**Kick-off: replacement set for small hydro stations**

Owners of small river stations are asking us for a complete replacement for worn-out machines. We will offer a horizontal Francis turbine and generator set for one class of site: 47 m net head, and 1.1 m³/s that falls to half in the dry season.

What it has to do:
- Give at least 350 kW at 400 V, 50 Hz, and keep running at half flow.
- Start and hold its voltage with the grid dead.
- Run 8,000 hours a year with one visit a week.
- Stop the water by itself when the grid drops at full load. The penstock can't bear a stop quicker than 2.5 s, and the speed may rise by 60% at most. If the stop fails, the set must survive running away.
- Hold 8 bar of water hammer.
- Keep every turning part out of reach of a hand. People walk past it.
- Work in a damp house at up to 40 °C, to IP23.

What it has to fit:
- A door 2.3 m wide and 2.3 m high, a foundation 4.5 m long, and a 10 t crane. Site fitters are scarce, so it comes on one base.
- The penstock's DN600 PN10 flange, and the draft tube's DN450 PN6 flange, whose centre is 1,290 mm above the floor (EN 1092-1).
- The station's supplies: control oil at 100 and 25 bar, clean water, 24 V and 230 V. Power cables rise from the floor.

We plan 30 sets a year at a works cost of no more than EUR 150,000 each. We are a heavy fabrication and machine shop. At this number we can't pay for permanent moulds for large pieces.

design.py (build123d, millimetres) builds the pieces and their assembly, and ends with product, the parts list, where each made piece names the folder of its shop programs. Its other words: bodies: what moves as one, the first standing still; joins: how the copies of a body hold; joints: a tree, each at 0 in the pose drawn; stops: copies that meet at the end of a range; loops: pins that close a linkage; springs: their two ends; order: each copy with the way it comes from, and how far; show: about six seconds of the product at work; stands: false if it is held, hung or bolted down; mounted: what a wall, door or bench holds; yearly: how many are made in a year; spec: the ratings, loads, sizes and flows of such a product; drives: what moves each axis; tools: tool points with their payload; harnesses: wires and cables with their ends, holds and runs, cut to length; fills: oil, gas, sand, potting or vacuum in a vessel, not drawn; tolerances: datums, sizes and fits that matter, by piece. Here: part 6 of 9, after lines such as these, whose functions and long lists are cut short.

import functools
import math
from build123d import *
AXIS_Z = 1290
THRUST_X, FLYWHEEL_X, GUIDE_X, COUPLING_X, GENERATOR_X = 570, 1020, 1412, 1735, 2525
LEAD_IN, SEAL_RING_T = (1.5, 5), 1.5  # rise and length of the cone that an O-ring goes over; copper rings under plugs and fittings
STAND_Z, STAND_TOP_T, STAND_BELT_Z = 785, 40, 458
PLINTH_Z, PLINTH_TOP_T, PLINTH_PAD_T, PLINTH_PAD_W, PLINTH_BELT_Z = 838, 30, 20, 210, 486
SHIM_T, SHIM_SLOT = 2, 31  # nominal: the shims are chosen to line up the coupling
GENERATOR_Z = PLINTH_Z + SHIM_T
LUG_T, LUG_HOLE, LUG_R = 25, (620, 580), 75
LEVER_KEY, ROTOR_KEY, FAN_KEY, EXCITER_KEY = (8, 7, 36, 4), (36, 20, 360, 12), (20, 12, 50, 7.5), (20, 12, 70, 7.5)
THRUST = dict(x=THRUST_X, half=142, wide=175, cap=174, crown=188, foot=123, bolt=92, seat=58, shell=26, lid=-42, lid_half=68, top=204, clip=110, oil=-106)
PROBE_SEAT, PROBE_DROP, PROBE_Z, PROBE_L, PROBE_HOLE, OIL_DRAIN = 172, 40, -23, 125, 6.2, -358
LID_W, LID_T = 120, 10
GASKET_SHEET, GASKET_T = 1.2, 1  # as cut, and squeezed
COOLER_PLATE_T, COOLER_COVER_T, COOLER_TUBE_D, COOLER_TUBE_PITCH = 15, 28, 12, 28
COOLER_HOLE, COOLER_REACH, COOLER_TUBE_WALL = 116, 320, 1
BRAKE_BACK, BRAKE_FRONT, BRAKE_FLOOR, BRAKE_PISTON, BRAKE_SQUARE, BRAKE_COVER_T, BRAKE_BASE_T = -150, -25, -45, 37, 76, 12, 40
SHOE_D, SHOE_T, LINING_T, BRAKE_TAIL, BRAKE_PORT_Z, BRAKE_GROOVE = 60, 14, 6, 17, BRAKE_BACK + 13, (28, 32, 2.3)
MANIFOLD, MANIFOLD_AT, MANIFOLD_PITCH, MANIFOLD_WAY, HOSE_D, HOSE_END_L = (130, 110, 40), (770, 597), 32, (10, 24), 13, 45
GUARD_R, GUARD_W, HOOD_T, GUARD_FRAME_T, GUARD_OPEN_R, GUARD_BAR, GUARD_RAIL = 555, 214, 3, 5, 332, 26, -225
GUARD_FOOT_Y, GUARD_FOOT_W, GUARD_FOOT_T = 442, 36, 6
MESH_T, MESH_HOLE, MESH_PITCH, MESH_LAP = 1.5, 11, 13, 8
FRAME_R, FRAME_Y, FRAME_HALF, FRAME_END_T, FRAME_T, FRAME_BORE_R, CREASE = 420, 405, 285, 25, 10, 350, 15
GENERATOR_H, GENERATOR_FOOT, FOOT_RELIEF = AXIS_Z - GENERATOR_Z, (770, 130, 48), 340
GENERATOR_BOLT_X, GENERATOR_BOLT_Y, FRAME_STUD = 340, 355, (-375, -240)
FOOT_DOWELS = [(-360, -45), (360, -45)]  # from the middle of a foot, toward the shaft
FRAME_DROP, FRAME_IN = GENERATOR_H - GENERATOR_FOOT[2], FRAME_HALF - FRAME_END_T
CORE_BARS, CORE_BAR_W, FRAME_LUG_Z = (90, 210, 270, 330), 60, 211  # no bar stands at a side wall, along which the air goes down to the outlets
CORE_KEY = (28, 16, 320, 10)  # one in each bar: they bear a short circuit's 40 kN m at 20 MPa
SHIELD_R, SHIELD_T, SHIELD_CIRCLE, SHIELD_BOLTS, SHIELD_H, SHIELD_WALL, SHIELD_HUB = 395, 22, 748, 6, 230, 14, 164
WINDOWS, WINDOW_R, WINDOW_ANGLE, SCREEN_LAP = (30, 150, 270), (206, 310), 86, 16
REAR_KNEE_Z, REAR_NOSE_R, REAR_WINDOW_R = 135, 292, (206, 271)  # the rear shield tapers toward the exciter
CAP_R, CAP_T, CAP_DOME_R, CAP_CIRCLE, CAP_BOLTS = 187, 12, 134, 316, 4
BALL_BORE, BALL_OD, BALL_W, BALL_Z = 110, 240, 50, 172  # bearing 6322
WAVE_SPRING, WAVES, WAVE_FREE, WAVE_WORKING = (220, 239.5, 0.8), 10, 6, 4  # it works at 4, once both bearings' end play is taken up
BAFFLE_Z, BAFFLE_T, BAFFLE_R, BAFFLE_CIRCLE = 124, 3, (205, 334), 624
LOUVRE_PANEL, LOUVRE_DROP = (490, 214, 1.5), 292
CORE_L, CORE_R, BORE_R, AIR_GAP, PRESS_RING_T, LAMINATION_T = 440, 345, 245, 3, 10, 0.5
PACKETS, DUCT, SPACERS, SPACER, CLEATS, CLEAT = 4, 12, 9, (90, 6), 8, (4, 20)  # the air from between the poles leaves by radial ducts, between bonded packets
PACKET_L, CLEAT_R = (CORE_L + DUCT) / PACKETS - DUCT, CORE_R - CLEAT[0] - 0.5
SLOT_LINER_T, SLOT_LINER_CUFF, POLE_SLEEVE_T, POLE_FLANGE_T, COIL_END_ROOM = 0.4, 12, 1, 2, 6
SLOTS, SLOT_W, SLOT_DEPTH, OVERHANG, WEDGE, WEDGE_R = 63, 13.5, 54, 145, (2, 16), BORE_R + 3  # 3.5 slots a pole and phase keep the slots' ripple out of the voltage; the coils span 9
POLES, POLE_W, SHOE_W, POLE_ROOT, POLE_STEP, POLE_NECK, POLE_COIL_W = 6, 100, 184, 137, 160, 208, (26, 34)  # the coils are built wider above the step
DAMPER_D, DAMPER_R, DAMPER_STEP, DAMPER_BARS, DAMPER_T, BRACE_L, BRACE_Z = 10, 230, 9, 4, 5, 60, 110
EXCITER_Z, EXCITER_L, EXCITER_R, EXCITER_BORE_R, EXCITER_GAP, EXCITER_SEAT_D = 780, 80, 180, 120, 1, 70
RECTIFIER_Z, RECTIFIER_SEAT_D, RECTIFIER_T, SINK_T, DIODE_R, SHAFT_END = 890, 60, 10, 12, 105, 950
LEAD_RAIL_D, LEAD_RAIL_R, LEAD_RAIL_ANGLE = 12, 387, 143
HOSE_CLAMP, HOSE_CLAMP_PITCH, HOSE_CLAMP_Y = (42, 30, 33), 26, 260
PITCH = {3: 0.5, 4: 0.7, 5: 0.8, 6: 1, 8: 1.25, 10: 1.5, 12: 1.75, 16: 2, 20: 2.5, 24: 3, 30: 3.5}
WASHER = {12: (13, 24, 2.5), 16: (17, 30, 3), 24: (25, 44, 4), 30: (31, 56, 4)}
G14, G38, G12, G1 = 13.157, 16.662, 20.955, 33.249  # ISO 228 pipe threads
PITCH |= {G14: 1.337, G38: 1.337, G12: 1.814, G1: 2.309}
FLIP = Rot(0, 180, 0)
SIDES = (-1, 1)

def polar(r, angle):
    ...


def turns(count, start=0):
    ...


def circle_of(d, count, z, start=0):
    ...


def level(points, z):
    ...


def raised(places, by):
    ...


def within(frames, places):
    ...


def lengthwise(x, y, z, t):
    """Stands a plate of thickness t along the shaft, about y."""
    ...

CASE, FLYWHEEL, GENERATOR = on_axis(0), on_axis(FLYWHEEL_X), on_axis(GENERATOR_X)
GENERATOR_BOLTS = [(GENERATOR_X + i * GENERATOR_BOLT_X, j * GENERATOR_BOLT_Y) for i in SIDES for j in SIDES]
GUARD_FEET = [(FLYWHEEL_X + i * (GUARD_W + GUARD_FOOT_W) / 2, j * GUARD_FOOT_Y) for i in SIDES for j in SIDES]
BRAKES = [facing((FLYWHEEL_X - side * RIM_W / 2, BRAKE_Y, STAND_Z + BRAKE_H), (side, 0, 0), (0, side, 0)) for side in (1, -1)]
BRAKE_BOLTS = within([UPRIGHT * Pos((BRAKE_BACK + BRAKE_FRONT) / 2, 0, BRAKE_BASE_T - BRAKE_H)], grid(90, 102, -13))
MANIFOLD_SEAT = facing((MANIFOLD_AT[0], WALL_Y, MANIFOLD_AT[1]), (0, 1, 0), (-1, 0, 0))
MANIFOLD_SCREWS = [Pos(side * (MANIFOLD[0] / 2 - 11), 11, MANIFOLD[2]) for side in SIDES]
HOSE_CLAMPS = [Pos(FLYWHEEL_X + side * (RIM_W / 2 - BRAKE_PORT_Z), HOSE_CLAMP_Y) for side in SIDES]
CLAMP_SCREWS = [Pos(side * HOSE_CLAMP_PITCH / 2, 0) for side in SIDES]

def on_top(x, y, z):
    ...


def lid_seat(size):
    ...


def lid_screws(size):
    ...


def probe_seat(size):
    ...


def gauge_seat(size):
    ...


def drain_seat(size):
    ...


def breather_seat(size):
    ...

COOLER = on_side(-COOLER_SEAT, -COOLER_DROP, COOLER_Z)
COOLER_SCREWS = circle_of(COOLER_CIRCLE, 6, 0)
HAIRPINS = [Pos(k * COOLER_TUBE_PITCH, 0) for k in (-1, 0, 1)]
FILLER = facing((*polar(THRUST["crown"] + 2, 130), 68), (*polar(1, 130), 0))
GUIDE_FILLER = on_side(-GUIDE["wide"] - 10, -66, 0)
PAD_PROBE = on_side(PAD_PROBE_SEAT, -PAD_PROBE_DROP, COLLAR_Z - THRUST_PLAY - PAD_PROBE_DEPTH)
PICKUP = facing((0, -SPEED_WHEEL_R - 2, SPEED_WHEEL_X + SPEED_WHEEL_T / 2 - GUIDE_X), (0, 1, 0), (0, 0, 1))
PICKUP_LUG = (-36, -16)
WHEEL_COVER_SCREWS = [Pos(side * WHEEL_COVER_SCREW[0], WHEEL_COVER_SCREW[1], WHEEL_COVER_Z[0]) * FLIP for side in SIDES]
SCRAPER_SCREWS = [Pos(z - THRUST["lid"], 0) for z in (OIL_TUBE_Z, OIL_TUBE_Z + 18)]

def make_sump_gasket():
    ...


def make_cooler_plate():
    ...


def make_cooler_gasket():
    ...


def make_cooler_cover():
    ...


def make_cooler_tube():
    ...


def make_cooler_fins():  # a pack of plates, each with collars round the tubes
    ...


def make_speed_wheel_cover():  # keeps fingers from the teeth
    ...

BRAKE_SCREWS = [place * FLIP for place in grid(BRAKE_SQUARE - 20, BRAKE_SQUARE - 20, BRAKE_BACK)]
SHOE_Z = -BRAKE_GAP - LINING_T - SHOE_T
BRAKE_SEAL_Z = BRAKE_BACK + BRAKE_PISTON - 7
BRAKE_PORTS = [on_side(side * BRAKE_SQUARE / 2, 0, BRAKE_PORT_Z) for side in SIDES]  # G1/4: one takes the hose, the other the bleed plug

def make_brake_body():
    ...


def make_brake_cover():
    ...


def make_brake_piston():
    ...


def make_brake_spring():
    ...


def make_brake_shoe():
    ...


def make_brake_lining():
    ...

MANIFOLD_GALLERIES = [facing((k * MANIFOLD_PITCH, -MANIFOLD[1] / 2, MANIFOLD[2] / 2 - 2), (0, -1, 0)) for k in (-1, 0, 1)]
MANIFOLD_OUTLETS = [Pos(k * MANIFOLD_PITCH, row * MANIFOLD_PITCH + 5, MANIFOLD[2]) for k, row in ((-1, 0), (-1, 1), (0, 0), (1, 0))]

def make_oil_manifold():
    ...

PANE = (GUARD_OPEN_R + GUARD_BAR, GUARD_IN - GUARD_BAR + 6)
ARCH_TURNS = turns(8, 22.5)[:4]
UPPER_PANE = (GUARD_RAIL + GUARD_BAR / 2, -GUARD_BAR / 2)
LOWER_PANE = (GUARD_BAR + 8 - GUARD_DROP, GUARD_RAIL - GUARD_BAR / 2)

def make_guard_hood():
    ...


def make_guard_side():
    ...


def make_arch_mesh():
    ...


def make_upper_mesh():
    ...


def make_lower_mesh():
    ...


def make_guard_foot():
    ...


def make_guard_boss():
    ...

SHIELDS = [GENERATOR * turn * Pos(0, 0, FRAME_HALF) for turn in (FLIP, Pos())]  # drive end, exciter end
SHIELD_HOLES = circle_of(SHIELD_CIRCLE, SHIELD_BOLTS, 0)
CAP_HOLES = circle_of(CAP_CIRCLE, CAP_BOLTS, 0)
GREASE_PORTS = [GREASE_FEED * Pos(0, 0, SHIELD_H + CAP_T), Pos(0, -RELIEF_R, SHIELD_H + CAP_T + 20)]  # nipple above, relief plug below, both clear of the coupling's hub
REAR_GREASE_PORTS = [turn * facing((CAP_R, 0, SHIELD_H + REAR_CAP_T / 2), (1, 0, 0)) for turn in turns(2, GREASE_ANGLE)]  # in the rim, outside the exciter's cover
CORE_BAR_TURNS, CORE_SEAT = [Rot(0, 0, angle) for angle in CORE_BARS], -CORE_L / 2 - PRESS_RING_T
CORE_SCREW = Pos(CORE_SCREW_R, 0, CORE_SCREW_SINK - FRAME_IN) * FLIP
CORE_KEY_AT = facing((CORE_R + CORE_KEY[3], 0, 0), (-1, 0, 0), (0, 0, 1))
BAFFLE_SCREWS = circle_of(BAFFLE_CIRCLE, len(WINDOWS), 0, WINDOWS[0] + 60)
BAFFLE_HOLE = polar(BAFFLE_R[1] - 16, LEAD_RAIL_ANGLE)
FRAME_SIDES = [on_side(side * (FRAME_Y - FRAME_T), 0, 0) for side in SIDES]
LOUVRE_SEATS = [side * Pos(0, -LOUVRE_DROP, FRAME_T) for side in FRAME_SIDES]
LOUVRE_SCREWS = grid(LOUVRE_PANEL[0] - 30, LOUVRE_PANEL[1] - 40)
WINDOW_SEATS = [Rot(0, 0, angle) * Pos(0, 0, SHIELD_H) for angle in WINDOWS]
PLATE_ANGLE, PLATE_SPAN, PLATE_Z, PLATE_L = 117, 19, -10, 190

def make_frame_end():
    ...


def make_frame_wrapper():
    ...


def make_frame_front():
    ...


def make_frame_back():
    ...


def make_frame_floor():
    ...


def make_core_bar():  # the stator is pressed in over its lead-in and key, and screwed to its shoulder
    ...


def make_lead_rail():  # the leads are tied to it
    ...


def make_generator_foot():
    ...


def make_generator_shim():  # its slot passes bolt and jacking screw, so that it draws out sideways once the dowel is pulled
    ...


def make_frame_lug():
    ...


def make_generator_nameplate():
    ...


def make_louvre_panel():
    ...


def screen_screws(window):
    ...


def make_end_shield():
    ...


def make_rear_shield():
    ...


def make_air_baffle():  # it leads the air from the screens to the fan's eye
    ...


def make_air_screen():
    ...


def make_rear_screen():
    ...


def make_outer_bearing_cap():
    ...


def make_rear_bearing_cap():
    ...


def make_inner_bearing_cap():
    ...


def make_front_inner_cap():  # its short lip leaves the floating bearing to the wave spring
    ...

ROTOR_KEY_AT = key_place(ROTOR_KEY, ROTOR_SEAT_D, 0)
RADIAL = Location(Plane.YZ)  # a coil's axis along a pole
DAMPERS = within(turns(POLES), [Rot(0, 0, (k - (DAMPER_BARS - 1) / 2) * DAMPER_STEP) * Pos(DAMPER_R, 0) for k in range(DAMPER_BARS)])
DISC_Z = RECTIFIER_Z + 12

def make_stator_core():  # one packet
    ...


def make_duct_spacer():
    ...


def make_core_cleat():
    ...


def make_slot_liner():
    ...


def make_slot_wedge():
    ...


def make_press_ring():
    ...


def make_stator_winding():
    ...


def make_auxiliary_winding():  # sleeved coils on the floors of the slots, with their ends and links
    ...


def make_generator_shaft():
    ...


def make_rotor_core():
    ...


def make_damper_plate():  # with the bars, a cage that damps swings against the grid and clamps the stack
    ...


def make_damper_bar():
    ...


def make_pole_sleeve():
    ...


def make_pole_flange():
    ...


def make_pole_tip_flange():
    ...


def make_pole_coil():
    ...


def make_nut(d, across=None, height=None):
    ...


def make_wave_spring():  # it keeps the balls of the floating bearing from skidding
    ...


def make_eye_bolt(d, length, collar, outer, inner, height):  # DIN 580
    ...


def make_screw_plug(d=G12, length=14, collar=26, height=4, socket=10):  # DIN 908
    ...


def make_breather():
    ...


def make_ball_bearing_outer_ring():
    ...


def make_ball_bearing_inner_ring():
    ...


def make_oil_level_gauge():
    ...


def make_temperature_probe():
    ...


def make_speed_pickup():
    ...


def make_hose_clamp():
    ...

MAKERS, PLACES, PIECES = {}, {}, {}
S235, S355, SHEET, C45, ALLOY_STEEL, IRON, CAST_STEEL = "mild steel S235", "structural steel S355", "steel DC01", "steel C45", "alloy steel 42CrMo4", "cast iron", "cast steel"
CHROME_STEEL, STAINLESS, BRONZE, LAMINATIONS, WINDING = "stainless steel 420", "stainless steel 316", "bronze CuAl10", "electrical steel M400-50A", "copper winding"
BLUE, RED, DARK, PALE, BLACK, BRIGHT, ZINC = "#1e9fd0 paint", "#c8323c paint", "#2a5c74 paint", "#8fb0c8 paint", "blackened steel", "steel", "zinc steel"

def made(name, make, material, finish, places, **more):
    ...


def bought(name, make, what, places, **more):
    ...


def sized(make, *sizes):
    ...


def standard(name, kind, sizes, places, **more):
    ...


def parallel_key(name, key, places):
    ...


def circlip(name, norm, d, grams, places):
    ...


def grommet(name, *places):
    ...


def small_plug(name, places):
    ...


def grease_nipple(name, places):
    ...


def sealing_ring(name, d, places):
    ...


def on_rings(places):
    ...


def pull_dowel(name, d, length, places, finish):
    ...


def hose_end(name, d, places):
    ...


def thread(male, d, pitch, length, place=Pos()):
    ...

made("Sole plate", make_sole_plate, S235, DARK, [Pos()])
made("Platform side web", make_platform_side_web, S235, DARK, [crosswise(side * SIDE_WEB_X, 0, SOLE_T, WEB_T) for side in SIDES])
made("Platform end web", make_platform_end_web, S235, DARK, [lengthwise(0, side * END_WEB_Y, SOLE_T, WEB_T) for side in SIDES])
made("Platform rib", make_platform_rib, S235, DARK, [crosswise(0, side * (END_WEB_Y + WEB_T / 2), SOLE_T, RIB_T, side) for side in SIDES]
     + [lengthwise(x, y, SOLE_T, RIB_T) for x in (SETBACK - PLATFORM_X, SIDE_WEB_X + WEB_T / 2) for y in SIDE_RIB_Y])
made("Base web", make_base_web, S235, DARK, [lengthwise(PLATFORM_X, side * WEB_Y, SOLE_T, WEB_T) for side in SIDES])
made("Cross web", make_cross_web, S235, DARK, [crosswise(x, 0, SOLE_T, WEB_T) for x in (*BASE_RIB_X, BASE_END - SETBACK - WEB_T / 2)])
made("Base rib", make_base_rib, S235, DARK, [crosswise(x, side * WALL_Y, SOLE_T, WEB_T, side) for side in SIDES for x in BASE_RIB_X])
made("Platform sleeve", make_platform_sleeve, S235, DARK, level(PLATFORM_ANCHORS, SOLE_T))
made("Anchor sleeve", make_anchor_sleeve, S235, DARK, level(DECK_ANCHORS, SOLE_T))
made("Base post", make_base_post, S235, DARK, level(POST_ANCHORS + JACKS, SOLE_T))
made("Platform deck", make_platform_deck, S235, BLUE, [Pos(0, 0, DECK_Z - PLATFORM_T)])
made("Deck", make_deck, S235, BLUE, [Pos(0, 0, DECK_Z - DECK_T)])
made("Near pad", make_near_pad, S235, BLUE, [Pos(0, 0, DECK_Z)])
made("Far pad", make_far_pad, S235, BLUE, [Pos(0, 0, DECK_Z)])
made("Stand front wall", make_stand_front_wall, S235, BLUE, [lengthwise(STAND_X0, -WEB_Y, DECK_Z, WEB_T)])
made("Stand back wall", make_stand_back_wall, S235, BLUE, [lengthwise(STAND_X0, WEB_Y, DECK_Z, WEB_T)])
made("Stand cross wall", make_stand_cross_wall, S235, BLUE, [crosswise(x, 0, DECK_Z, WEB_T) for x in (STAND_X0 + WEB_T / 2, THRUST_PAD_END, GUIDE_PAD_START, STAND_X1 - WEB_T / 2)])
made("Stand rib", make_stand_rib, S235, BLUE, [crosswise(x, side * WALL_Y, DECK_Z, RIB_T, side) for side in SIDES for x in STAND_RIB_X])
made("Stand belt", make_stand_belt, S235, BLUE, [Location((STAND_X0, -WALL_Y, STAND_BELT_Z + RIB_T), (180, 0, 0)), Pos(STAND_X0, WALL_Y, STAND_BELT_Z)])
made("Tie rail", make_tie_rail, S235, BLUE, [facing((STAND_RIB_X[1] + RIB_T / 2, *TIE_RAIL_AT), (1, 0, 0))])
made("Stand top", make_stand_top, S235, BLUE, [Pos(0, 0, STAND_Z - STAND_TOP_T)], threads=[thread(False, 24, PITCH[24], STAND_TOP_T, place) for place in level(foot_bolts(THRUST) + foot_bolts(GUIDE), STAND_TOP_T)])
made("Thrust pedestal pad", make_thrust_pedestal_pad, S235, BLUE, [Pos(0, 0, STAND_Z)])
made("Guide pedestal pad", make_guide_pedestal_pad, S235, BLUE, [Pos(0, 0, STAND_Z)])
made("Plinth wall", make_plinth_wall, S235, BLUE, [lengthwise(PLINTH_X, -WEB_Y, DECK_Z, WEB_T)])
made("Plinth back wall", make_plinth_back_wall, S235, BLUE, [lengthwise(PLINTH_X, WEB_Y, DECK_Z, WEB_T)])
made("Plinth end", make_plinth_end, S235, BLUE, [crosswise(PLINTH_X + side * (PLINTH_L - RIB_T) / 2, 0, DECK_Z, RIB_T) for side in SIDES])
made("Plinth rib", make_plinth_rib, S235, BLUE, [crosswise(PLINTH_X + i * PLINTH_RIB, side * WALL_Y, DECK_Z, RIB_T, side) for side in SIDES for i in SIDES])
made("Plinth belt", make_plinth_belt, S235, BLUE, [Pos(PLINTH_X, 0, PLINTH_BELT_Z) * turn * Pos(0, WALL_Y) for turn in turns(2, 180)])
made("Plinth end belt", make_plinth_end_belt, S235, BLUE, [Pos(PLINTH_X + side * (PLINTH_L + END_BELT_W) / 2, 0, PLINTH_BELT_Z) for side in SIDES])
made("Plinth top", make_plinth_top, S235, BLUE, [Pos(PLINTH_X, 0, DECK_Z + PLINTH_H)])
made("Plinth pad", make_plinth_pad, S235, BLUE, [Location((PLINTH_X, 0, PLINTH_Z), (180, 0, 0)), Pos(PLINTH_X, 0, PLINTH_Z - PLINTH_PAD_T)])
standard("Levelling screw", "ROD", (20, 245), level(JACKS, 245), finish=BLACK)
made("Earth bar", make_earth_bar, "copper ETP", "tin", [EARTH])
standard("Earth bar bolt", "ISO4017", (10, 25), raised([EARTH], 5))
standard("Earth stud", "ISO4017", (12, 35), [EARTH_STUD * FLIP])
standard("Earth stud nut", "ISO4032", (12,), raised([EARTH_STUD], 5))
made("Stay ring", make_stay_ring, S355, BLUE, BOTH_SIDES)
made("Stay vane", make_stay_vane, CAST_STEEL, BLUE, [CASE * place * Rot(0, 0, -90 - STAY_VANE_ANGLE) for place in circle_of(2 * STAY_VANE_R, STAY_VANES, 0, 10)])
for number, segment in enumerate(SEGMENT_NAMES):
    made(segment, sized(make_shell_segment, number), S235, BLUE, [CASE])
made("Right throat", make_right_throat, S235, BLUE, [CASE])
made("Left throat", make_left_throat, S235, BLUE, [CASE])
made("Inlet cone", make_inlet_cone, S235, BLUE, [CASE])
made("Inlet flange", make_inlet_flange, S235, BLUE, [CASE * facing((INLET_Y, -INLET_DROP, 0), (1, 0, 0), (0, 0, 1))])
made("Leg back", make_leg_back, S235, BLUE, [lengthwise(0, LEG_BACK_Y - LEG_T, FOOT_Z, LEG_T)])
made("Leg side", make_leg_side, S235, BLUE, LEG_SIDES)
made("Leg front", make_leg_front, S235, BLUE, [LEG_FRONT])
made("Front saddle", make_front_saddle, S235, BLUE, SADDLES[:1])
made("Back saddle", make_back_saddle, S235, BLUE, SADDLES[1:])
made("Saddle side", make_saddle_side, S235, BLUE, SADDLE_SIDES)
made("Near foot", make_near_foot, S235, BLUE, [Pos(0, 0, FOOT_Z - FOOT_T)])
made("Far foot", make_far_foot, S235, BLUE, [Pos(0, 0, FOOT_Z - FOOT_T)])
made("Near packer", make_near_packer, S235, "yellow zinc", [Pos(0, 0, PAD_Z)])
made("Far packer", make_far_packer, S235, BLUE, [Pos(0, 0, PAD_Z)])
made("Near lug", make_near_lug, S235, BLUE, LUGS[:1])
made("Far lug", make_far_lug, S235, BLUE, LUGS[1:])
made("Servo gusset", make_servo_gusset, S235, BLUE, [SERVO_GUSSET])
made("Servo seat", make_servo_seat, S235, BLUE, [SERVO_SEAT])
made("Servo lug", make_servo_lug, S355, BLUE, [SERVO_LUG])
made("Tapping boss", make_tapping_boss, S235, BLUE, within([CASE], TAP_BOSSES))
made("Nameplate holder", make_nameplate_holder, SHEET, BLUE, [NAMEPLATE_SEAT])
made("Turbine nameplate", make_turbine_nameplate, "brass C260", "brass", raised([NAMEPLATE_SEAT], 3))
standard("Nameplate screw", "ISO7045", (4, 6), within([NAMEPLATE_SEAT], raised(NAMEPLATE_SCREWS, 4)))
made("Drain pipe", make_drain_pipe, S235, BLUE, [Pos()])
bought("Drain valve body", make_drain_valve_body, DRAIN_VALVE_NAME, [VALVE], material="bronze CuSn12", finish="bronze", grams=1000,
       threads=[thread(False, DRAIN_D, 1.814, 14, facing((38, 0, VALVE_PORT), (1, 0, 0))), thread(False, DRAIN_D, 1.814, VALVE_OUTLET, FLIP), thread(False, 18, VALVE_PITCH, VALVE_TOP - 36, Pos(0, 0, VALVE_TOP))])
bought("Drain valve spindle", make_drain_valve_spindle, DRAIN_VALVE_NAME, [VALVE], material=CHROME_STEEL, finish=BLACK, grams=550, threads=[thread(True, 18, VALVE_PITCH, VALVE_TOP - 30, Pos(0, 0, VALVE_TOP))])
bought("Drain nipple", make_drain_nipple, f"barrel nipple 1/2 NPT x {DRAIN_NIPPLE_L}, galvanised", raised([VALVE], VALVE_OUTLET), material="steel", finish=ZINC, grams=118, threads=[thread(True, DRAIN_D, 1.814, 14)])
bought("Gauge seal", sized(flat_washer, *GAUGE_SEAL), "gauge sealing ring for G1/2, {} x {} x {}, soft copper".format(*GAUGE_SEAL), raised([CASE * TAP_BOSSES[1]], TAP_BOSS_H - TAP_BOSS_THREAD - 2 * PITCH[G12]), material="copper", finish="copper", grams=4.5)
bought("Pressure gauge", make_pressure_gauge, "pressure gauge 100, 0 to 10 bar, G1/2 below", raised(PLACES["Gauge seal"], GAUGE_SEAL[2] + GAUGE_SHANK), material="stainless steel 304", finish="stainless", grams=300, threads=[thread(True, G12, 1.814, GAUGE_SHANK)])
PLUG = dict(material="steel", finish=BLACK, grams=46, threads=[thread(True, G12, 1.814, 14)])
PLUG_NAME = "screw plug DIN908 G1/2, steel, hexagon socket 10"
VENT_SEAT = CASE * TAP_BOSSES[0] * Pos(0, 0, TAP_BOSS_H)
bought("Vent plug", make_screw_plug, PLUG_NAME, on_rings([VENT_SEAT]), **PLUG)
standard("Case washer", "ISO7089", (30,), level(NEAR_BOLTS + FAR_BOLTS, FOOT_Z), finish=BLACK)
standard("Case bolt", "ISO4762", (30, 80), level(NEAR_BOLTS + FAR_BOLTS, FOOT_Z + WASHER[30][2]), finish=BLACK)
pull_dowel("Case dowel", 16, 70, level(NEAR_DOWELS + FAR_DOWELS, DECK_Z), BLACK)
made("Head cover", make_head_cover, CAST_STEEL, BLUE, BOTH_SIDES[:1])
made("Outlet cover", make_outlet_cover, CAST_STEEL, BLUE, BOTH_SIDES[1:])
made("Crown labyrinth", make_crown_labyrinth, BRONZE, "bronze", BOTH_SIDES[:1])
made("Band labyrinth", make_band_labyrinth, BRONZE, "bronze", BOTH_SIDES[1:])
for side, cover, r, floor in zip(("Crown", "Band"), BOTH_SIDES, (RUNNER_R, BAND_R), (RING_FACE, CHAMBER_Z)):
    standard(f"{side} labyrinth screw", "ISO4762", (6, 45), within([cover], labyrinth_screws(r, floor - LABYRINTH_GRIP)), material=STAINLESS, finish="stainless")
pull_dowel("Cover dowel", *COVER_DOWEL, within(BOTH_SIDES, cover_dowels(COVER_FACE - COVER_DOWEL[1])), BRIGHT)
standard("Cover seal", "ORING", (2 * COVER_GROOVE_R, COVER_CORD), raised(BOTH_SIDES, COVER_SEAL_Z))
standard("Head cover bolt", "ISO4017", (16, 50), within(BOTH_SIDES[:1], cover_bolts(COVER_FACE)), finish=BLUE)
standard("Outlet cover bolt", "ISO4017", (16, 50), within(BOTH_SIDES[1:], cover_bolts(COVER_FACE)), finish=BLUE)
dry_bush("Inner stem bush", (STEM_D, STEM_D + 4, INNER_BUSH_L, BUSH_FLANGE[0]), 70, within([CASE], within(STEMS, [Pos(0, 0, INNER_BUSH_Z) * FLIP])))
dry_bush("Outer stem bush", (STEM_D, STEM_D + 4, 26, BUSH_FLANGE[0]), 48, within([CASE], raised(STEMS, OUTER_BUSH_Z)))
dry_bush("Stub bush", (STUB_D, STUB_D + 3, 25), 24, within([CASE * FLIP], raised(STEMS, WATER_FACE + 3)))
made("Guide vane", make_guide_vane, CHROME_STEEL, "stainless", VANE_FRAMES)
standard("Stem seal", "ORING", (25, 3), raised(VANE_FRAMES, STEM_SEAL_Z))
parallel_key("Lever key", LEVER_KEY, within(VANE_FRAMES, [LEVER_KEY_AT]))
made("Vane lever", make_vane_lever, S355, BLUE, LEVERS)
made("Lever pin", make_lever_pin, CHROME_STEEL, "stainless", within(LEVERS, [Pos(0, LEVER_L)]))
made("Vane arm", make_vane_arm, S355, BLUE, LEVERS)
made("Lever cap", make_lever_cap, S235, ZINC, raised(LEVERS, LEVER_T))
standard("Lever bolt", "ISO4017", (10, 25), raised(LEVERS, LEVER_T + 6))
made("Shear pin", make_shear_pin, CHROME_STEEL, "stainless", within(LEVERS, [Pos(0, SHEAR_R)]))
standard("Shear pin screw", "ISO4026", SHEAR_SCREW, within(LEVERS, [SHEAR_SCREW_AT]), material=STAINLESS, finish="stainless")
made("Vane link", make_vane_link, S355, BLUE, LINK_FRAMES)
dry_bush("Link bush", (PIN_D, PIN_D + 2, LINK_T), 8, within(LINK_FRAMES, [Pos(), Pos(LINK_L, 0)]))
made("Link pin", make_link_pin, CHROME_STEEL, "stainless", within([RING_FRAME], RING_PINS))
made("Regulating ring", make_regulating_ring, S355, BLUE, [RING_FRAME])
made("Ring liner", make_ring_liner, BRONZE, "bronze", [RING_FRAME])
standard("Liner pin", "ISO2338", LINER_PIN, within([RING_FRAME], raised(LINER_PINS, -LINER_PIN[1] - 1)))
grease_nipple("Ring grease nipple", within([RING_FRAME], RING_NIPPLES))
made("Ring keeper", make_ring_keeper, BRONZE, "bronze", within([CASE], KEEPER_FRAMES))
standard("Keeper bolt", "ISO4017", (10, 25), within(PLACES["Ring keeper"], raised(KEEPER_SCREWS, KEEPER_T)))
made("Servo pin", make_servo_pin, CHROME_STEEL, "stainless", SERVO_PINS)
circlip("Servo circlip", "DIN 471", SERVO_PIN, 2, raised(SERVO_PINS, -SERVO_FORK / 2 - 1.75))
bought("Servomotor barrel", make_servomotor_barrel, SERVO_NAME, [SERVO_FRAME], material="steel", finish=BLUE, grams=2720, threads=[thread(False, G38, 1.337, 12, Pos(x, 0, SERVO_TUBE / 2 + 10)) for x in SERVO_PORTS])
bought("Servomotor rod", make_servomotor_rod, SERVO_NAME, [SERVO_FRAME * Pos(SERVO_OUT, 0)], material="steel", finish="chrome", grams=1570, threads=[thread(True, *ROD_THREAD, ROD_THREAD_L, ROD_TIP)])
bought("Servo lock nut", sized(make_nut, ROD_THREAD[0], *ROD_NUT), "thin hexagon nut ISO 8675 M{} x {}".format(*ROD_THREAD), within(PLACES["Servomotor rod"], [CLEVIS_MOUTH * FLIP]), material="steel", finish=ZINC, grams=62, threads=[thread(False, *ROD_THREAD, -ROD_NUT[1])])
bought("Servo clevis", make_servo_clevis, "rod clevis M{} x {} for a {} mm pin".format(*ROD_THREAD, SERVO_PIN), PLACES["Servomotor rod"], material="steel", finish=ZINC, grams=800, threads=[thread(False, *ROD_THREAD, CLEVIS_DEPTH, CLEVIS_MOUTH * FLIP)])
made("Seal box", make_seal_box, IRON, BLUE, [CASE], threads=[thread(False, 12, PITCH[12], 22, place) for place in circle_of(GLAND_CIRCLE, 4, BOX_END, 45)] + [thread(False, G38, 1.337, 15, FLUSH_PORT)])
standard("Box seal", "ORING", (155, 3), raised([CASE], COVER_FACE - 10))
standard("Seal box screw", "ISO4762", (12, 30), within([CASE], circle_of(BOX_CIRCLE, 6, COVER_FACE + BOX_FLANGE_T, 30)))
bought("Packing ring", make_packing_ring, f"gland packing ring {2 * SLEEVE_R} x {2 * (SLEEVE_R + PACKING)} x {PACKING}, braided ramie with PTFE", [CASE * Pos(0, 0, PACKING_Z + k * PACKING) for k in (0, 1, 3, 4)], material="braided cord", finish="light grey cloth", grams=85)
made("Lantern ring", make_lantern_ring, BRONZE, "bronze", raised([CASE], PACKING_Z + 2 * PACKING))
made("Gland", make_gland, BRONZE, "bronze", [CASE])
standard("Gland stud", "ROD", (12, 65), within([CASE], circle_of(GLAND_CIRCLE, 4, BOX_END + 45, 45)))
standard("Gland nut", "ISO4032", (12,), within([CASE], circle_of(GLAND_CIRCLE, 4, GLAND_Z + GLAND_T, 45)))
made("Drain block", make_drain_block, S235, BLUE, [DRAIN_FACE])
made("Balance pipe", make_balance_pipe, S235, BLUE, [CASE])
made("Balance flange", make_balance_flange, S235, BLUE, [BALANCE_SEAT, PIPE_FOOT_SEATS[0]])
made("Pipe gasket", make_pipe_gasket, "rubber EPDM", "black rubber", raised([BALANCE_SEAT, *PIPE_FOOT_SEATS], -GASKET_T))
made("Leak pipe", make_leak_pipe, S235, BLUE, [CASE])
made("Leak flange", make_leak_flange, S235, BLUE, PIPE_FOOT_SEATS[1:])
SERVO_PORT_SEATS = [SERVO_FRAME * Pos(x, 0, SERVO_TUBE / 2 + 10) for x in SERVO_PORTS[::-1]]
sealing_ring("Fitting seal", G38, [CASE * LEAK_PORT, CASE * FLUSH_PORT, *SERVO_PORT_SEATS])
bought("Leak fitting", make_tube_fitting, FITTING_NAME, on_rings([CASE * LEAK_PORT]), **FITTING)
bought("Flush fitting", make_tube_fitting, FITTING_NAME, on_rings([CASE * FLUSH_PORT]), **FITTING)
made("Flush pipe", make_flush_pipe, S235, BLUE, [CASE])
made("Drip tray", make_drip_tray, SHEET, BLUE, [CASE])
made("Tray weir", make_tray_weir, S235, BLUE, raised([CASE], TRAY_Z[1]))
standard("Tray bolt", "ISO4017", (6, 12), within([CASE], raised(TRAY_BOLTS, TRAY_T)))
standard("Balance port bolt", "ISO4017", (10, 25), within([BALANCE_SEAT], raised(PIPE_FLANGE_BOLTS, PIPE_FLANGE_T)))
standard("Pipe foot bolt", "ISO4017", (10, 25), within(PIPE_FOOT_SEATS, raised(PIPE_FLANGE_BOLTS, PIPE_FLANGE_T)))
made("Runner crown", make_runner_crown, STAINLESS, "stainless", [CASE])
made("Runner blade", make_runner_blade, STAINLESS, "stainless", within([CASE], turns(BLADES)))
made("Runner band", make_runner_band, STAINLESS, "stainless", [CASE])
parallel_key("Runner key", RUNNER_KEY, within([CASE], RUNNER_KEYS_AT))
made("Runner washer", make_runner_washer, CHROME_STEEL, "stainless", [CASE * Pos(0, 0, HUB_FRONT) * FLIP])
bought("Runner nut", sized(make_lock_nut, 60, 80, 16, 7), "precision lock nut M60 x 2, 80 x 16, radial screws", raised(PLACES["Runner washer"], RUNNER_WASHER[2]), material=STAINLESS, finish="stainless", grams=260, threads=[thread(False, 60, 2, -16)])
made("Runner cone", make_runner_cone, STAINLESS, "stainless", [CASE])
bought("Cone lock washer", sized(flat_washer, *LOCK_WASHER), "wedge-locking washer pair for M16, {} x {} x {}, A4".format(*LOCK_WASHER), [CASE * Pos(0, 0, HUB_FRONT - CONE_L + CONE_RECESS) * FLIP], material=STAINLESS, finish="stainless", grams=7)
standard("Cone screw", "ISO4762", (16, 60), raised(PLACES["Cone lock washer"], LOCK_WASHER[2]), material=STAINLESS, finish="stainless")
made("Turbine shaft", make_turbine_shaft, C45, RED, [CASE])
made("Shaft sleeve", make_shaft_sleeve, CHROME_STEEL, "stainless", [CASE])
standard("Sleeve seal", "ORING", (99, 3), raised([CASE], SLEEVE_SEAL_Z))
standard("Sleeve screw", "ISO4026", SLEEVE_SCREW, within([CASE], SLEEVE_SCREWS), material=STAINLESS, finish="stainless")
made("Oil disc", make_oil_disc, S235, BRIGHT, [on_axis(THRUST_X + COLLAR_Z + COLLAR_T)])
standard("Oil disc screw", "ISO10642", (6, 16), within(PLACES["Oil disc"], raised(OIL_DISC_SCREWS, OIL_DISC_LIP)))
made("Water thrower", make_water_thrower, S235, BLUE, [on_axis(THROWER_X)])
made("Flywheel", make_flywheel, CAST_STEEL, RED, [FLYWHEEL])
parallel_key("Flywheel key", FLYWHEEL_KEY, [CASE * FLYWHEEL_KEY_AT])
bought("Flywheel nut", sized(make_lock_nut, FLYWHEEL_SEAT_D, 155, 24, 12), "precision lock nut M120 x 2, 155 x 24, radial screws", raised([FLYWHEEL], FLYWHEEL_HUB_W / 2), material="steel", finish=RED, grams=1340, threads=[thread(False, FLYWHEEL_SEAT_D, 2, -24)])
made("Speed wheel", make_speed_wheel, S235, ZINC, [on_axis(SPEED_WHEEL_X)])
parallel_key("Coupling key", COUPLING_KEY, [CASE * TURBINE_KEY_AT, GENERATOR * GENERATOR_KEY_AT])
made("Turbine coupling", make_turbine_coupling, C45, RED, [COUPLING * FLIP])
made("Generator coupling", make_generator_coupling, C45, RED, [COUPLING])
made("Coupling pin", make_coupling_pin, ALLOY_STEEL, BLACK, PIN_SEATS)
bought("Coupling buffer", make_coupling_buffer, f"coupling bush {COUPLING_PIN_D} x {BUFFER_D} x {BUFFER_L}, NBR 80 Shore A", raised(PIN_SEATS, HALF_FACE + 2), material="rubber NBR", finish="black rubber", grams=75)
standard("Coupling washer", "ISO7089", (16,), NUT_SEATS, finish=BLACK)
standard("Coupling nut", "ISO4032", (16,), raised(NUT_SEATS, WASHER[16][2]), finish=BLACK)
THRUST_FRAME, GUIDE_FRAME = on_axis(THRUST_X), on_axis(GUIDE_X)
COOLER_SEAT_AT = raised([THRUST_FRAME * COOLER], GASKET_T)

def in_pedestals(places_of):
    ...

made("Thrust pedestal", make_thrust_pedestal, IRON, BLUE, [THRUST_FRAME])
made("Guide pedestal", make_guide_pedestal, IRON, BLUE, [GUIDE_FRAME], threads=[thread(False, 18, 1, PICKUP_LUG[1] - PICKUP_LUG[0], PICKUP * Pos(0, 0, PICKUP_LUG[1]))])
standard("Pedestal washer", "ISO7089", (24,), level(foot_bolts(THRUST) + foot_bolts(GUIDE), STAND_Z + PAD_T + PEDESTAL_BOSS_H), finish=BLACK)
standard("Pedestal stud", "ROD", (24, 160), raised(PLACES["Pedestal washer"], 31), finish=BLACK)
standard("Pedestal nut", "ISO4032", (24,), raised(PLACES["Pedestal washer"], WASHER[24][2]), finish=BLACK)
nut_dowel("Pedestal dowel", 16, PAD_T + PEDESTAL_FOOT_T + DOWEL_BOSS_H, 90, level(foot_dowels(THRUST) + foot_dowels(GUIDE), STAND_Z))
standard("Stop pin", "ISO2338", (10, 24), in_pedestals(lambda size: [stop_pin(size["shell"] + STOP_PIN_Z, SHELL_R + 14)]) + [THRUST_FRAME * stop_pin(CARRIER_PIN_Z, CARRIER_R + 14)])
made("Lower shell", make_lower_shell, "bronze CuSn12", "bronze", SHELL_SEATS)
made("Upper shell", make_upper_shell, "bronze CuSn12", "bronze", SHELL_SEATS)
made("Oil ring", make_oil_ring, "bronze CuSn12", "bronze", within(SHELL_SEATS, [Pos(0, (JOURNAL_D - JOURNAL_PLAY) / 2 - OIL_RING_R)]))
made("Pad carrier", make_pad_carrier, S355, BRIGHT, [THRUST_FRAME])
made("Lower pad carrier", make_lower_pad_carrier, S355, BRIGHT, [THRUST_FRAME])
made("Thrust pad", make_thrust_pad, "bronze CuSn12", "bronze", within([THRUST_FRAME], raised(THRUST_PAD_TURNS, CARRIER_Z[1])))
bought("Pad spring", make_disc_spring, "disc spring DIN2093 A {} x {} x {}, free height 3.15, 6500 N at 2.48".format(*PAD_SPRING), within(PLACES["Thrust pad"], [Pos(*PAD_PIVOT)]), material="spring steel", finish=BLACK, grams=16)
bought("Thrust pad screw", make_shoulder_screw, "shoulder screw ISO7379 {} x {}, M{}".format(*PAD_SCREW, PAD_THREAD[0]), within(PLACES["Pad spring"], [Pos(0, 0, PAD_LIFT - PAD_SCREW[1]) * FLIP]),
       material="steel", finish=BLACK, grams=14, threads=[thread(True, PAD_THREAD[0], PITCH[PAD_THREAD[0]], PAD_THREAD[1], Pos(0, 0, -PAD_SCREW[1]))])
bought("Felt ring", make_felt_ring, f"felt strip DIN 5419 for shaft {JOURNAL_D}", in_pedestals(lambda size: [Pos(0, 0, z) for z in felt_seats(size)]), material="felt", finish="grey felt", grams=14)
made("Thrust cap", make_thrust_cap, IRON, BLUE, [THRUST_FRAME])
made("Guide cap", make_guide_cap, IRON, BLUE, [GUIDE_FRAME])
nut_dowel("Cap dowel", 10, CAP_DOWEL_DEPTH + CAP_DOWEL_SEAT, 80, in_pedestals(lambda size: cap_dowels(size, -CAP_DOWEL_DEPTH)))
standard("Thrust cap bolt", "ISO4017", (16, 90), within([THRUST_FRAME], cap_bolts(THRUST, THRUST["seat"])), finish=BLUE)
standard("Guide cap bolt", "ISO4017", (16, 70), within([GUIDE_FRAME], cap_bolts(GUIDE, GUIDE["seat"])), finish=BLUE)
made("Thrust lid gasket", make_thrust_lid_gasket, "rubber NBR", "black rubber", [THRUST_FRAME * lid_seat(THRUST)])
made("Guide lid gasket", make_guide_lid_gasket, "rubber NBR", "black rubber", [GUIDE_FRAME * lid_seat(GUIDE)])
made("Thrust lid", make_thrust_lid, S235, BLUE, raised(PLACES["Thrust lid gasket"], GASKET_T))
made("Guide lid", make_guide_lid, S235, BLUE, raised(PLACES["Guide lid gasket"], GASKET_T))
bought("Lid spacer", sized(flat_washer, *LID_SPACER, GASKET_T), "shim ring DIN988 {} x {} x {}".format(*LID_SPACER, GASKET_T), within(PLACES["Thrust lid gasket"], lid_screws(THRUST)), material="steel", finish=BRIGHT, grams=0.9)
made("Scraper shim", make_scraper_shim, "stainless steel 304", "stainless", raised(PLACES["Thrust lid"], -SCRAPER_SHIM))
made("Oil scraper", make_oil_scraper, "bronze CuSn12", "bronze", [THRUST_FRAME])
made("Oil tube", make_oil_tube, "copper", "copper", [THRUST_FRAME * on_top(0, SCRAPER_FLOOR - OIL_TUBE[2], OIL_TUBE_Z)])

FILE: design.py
standard("Scraper screw", "ISO10642", (6, 20), within(PLACES["Thrust lid"], raised(SCRAPER_SCREWS, LID_T)), finish=BLUE)
bought("Breather", make_breather, "breather plug G1/2 with splash baffle", in_pedestals(lambda size: [breather_seat(size)]), material="brass", finish="nickel", grams=70, threads=[thread(True, G12, PITCH[G12], 11)])
standard("Lid screw", "ISO10642", (8, 20), in_pedestals(lambda size: within([lid_seat(size)], raised(lid_screws(size), GASKET_T + LID_T))), finish=BLUE)
bought("Cap eye bolt", sized(make_eye_bolt, 12, 20.5, 30, 54, 30, 53), "eye bolt DIN580 M12, 340 kg, steel C15E, zinc-plated", raised(PLACES["Thrust lid"], LID_T), material="steel", finish=BLUE, grams=163, threads=[thread(True, 12, PITCH[12], 20.5)])
OIL_PLUG_SEATS = in_pedestals(lambda size: [drain_seat(size), FILLER if size is THRUST else GUIDE_FILLER])
sealing_ring("Plug seal", G12, [VENT_SEAT, *OIL_PLUG_SEATS])
bought("Oil plug", make_screw_plug, PLUG_NAME, on_rings(OIL_PLUG_SEATS), **PLUG)
bought("Oil level gauge", make_oil_level_gauge, "oil level gauge 76 mm centres, M10", in_pedestals(lambda size: [gauge_seat(size)]), material="PA6", finish="black plastic", grams=113, threads=[thread(True, 10, PITCH[10], 21, Pos(0, side * 38)) for side in SIDES])
bought("Bearing probe", make_temperature_probe, f"temperature probe Pt100, 6 x {PROBE_L}, G1/4, sprung tip, cable, 400 C", in_pedestals(lambda size: [probe_seat(size)]) + [THRUST_FRAME * PAD_PROBE], material=STAINLESS, finish="stainless", grams=56, threads=[thread(True, G14, 1.337, 12)])
bought("Speed pickup", make_speed_pickup, "inductive sensor M18, flush, 5 mm, PNP 24 V, plug M12", [GUIDE_FRAME * PICKUP], material="brass", finish="nickel", grams=55, threads=[thread(True, 18, 1, 46)])

bought("Pickup nut", sized(make_nut, 18, 24, 4), "sensor lock nut M18 x 1, 24 across flats", raised([GUIDE_FRAME * PICKUP], PICKUP_LUG[0] - 4), material="brass", finish="nickel", grams=8, threads=[thread(False, 18, 1, -4)])
made("Speed wheel cover", make_speed_wheel_cover, "aluminium 6061-T6", BLUE, [GUIDE_FRAME])
standard("Wheel cover screw", "ISO4762", (6, 50), within([GUIDE_FRAME], WHEEL_COVER_SCREWS))
made("Sump gasket", make_sump_gasket, "rubber NBR", "black rubber", [THRUST_FRAME * COOLER])
made("Cooler plate", make_cooler_plate, "brass C360", BLUE, COOLER_SEAT_AT)
made("Cooler tube", make_cooler_tube, "copper", "copper", within(COOLER_SEAT_AT, HAIRPINS))
made("Cooler fins", make_cooler_fins, "copper", "copper", raised(COOLER_SEAT_AT, 2 - COOLER_REACH))
made("Cooler gasket", make_cooler_gasket, "rubber NBR", "black rubber", raised(COOLER_SEAT_AT, COOLER_PLATE_T))
made("Cooler cover", make_cooler_cover, IRON, BLUE, raised(COOLER_SEAT_AT, COOLER_PLATE_T + GASKET_T))
standard("Cooler screw", "ISO4762", (8, 50), within(PLACES["Cooler cover"], raised(COOLER_SCREWS, COOLER_COVER_T - 9)), finish=BLUE)

# Brakes and guard

GUARD_SIDES = raised([FLYWHEEL, FLYWHEEL * FLIP], -GUARD_W / 2)
MESH_SEATS = raised(GUARD_SIDES, GUARD_FRAME_T)
GUARD_CROWN = FLYWHEEL * on_top(0, GUARD_R, 0)
made("Brake body", make_brake_body, IRON, BLUE, BRAKES)
made("Brake piston", make_brake_piston, C45, BRIGHT, BRAKES)
standard("Brake seal", "ORING", (45, 3), raised(BRAKES, BRAKE_SEAL_Z))
standard("Brake cover seal", "ORING", (57, 3), raised(BRAKES, BRAKE_BACK - BRAKE_GROOVE[2] / 2))
made("Brake spring", make_brake_spring, "spring steel", BLACK, raised(BRAKES, BRAKE_BACK + BRAKE_PISTON))
made("Brake shoe", make_brake_shoe, S235, BLUE, raised(BRAKES, SHOE_Z))
bought("Brake lining", make_brake_lining, f"friction lining disc {SHOE_D} x {LINING_T}, asbestos-free", raised(BRAKES, SHOE_Z + SHOE_T), material="phenolic", finish="dark grey plastic", grams=34)
made("Brake cover", make_brake_cover, S235, BLUE, raised(BRAKES, BRAKE_BACK - BRAKE_COVER_T))
standard("Brake cover screw", "ISO4762", (8, 25), within(BRAKES, raised(BRAKE_SCREWS, BRAKE_COVER_T)), finish=BLUE)
standard("Brake bolt", "ISO4762", (12, 50), within(BRAKES, BRAKE_BOLTS), finish=BLACK)
sealing_ring("Port seal", G14, within(BRAKES, raised(BRAKE_PORTS, -SEAL_RING_T)) + within([MANIFOLD_SEAT], MANIFOLD_GALLERIES + MANIFOLD_OUTLETS))
small_plug("Bleed plug", [brake * port for brake, port in zip(BRAKES, BRAKE_PORTS)])
made("Oil manifold", make_oil_manifold, S355, ZINC, [MANIFOLD_SEAT])
standard("Manifold screw", "ISO4762", (8, 55), within([MANIFOLD_SEAT], MANIFOLD_SCREWS))
small_plug("Gallery plug", within([MANIFOLD_SEAT], on_rings(MANIFOLD_GALLERIES)))
hose_end("Manifold hose end", G14, within([MANIFOLD_SEAT], on_rings(MANIFOLD_OUTLETS)))
hose_end("Brake hose end", G14, [brake * port for brake, port in zip(BRAKES, BRAKE_PORTS[::-1])])
hose_end("Servo hose end", G38, on_rings(SERVO_PORT_SEATS))
bought("Hose clamp", make_hose_clamp, f"pipe clamp DIN 3015-1, group 2, {HOSE_D} mm, pair of halves", raised(HOSE_CLAMPS, STAND_Z), material="PP", finish="green plastic", grams=20)
standard("Hose clamp screw", "ISO4762", (6, 35), within(PLACES["Hose clamp"], raised(CLAMP_SCREWS, HOSE_CLAMP[2] - 10)))
made("Guard hood", make_guard_hood, SHEET, BLUE, [FLYWHEEL])
made("Guard side", make_guard_side, S235, BLUE, GUARD_SIDES)
made("Arch mesh", make_arch_mesh, SHEET, PALE, within(MESH_SEATS, ARCH_TURNS))
made("Upper mesh", make_upper_mesh, SHEET, PALE, within(MESH_SEATS, [Pos(side * sum(PANE) / 2, sum(UPPER_PANE) / 2) for side in SIDES]))
made("Lower mesh", make_lower_mesh, SHEET, PALE, within(MESH_SEATS, [Pos(side * sum(PANE) / 2, sum(LOWER_PANE) / 2) for side in SIDES]))
made("Guard foot", make_guard_foot, S235, BLUE, level(GUARD_FEET, STAND_Z))
made("Guard boss", make_guard_boss, S235, BLUE, [GUARD_CROWN])
bought("Guard eye bolt", sized(make_eye_bolt, 24, 36, 50, 90, 50, 90), "eye bolt DIN580 M24, 1800 kg, steel C15E, zinc-plated", [GUARD_CROWN], material="steel", finish=BLUE, grams=850, threads=[thread(True, 24, PITCH[24], 36)])
standard("Guard bolt", "ISO4017", (10, 25), level(GUARD_FEET, STAND_Z + GUARD_FOOT_T), finish=BLACK)

# Generator frame, shields and bearings

BOTH_ENDS = [GENERATOR * FLIP, GENERATOR]  # drive end, exciter end
BALL_NAME = f"deep groove ball bearing 6322 C3, greased, {BALL_BORE} x {BALL_OD} x {BALL_W}, 203 kN"
made("Frame end", make_frame_end, S235, BLUE, SHIELDS)
made("Core bar", make_core_bar, S235, BLUE, within([GENERATOR], CORE_BAR_TURNS))
made("Lead rail", make_lead_rail, S235, BLUE, [GENERATOR * Pos(*polar(LEAD_RAIL_R, LEAD_RAIL_ANGLE), -FRAME_IN)])
made("Frame wrapper", make_frame_wrapper, S235, BLUE, [GENERATOR])
made("Frame front", make_frame_front, S235, BLUE, [GENERATOR * FRAME_SIDES[0]])
made("Frame back", make_frame_back, S235, BLUE, [GENERATOR * FRAME_SIDES[1]])
made("Frame floor", make_frame_floor, S235, BLUE, [GENERATOR * on_top(0, -FRAME_DROP, 0)])
made("Generator foot", make_generator_foot, S235, BLUE, [Pos(GENERATOR_X, 0, GENERATOR_Z) * turn * Pos(0, -GENERATOR_BOLT_Y) for turn in turns(2)])
made("Generator shim", make_generator_shim, "stainless steel 304", "stainless", within(PLACES["Generator foot"], [Pos(0, 0, -SHIM_T), FLIP]))
pull_dowel("Generator dowel", 16, 70, within(PLACES["Generator foot"], level(FOOT_DOWELS, -PLINTH_PAD_T - SHIM_T)), BLUE)
standard("Frame earth stud", "ROD", (16, 90), within(SHIELDS, level([FRAME_STUD], 90 - FRAME_END_T)), finish=BLUE)
standard("Frame earth nut", "ISO4032", (16,), within(SHIELDS, level([FRAME_STUD], 0)), finish=BLUE)
made("Frame lug", make_frame_lug, S235, BLUE, [lengthwise(GENERATOR_X + side * FRAME_LUG_Z, 0, AXIS_Z + FRAME_R, LUG_T) for side in SIDES])
made("Generator nameplate", make_generator_nameplate, "brass C260", "brass", raised([GENERATOR], PLATE_Z))
made("Louvre panel", make_louvre_panel, SHEET, BLUE, within([GENERATOR], LOUVRE_SEATS))
standard("Louvre screw", "ISO7045", (6, 10), within(PLACES["Louvre panel"], raised(LOUVRE_SCREWS, LOUVRE_PANEL[2])), finish=BLUE)
standard("Generator washer", "ISO7089", (30,), level(GENERATOR_BOLTS, GENERATOR_Z + GENERATOR_FOOT[2]), finish=BLACK)
standard("Generator bolt", "ISO4017", (30, 100), raised(PLACES["Generator washer"], WASHER[30][2]), finish=BLACK)
made("End shield", make_end_shield, IRON, BLUE, SHIELDS[:1])
made("Rear shield", make_rear_shield, IRON, BLUE, SHIELDS[1:])
standard("Shield bolt", "ISO4017", (16, 45), within(SHIELDS, raised(SHIELD_HOLES, SHIELD_T)), finish=BLUE)
made("Air baffle", make_air_baffle, SHEET, BLUE, raised(SHIELDS, BAFFLE_Z - BAFFLE_T))
standard("Baffle bolt", "ISO4017", (8, 16), [place * FLIP for place in within(PLACES["Air baffle"], BAFFLE_SCREWS)])
grommet("Baffle grommet", SHIELDS[1] * Pos(*BAFFLE_HOLE, BAFFLE_Z))
made("Air screen", make_air_screen, SHEET, PALE, within(SHIELDS[:1], WINDOW_SEATS))
made("Rear screen", make_rear_screen, SHEET, PALE, within(SHIELDS[1:], WINDOW_SEATS))
standard("Screen screw", "ISO7045", (5, 12), raised(within(PLACES["Air screen"], screen_screws(WINDOW_R)) + within(PLACES["Rear screen"], screen_screws(REAR_WINDOW_R)), MESH_T), finish=BLUE)
made("Outer bearing cap", make_outer_bearing_cap, IRON, BLUE, SHIELDS[:1])
made("Rear bearing cap", make_rear_bearing_cap, IRON, BLUE, SHIELDS[1:])
made("Front inner cap", make_front_inner_cap, IRON, BLUE, SHIELDS[:1])
made("Inner bearing cap", make_inner_bearing_cap, IRON, BLUE, SHIELDS[1:])
grease_nipple("Grease nipple", [SHIELDS[0] * GREASE_PORTS[0], SHIELDS[1] * REAR_GREASE_PORTS[0]])
small_plug("Grease relief plug", [SHIELDS[0] * GREASE_PORTS[1], SHIELDS[1] * REAR_GREASE_PORTS[1]])
standard("Bearing cap bolt", "ISO4017", (12, 90), within(SHIELDS[:1], raised(CAP_HOLES, SHIELD_H + CAP_T)), finish=BLUE)
bought("Ball bearing outer ring", make_ball_bearing_outer_ring, BALL_NAME, raised(SHIELDS, BALL_Z), material="bearing steel 100Cr6", finish=BRIGHT, grams=4992)
bought("Ball bearing inner ring", make_ball_bearing_inner_ring, BALL_NAME, raised(SHIELDS, BALL_Z), material="bearing steel 100Cr6", finish=BRIGHT, grams=4608)
circlip("Bearing circlip", "MA 4016", BALL_BORE, 46, raised(SHIELDS, BALL_Z + BALL_W + 0.05))
bought("Wave spring", make_wave_spring, "bearing preload wave washer {} x {} x {}, {} waves, free height {}, 700 N at {}".format(*WAVE_SPRING, WAVES, WAVE_FREE, WAVE_WORKING), raised(SHIELDS[:1], BALL_Z + BALL_W),
       material="spring steel", finish=BLACK, grams=44, flexible=True)

# Stator, rotor and exciter

EXCITER = GENERATOR * Pos(0, 0, EXCITER_Z)
SINKS = within([GENERATOR], raised(turns(2), DISC_Z + RECTIFIER_T))
made("Stator core", make_stator_core, LAMINATIONS, BRIGHT, [GENERATOR * Pos(0, 0, k * (PACKET_L + DUCT) - CORE_L / 2) for k in range(PACKETS)])
made("Duct spacer", make_duct_spacer, S235, BRIGHT, within(PLACES["Stator core"][:-1], circle_of(BORE_R + CORE_R, SPACERS, PACKET_L, 180 / SLOTS)))
made("Core cleat", make_core_cleat, S235, BRIGHT, within([GENERATOR], circle_of(2 * CLEAT_R + CLEAT[0], CLEATS, -CORE_L / 2, 180 / CLEATS)))
made("Slot liner", make_slot_liner, "aramid paper", "white plastic", within([GENERATOR], turns(SLOTS)))
made("Press ring", make_press_ring, S235, BRIGHT, raised(BOTH_ENDS, CORE_L / 2))
standard("Core screw", "ISO4762", (10, 35), within(PLACES["Core bar"], [CORE_SCREW]))
parallel_key("Core key", CORE_KEY, within(PLACES["Core bar"], [CORE_KEY_AT]))
made("Auxiliary winding", make_auxiliary_winding, WINDING, "copper", [GENERATOR])
made("Stator winding", make_stator_winding, WINDING, "copper", [GENERATOR])
made("Slot wedge", make_slot_wedge, "G10 laminate", "green plastic", within([GENERATOR], circle_of(2 * WEDGE_R, SLOTS, -CORE_L / 2)))
made("Generator shaft", make_generator_shaft, C45, RED, [GENERATOR])
parallel_key("Rotor key", ROTOR_KEY, [GENERATOR * ROTOR_KEY_AT])
made("Rotor core", make_rotor_core, LAMINATIONS, BRIGHT, [GENERATOR])
made("Pole coil", make_pole_coil, WINDING, "copper", [GENERATOR * turn * RADIAL for turn in turns(POLES)])
made("Pole sleeve", make_pole_sleeve, "insulation winding", "white plastic", PLACES["Pole coil"])
POLE_ENDS = [pole * end for end in turns(2) for pole in PLACES["Pole coil"]]
made("Pole flange", make_pole_flange, "G10 laminate", "green plastic", raised(POLE_ENDS, POLE_ROOT))
made("Pole tip flange", make_pole_tip_flange, "G10 laminate", "green plastic", raised(POLE_ENDS, POLE_NECK - POLE_FLANGE_T))
made("Damper bar", make_damper_bar, "copper ETP", "copper", within([GENERATOR], raised(DAMPERS, -CORE_L / 2 - DAMPER_T - 2)))
made("Damper plate", make_damper_plate, "copper ETP", "copper", raised(BOTH_ENDS, CORE_L / 2))
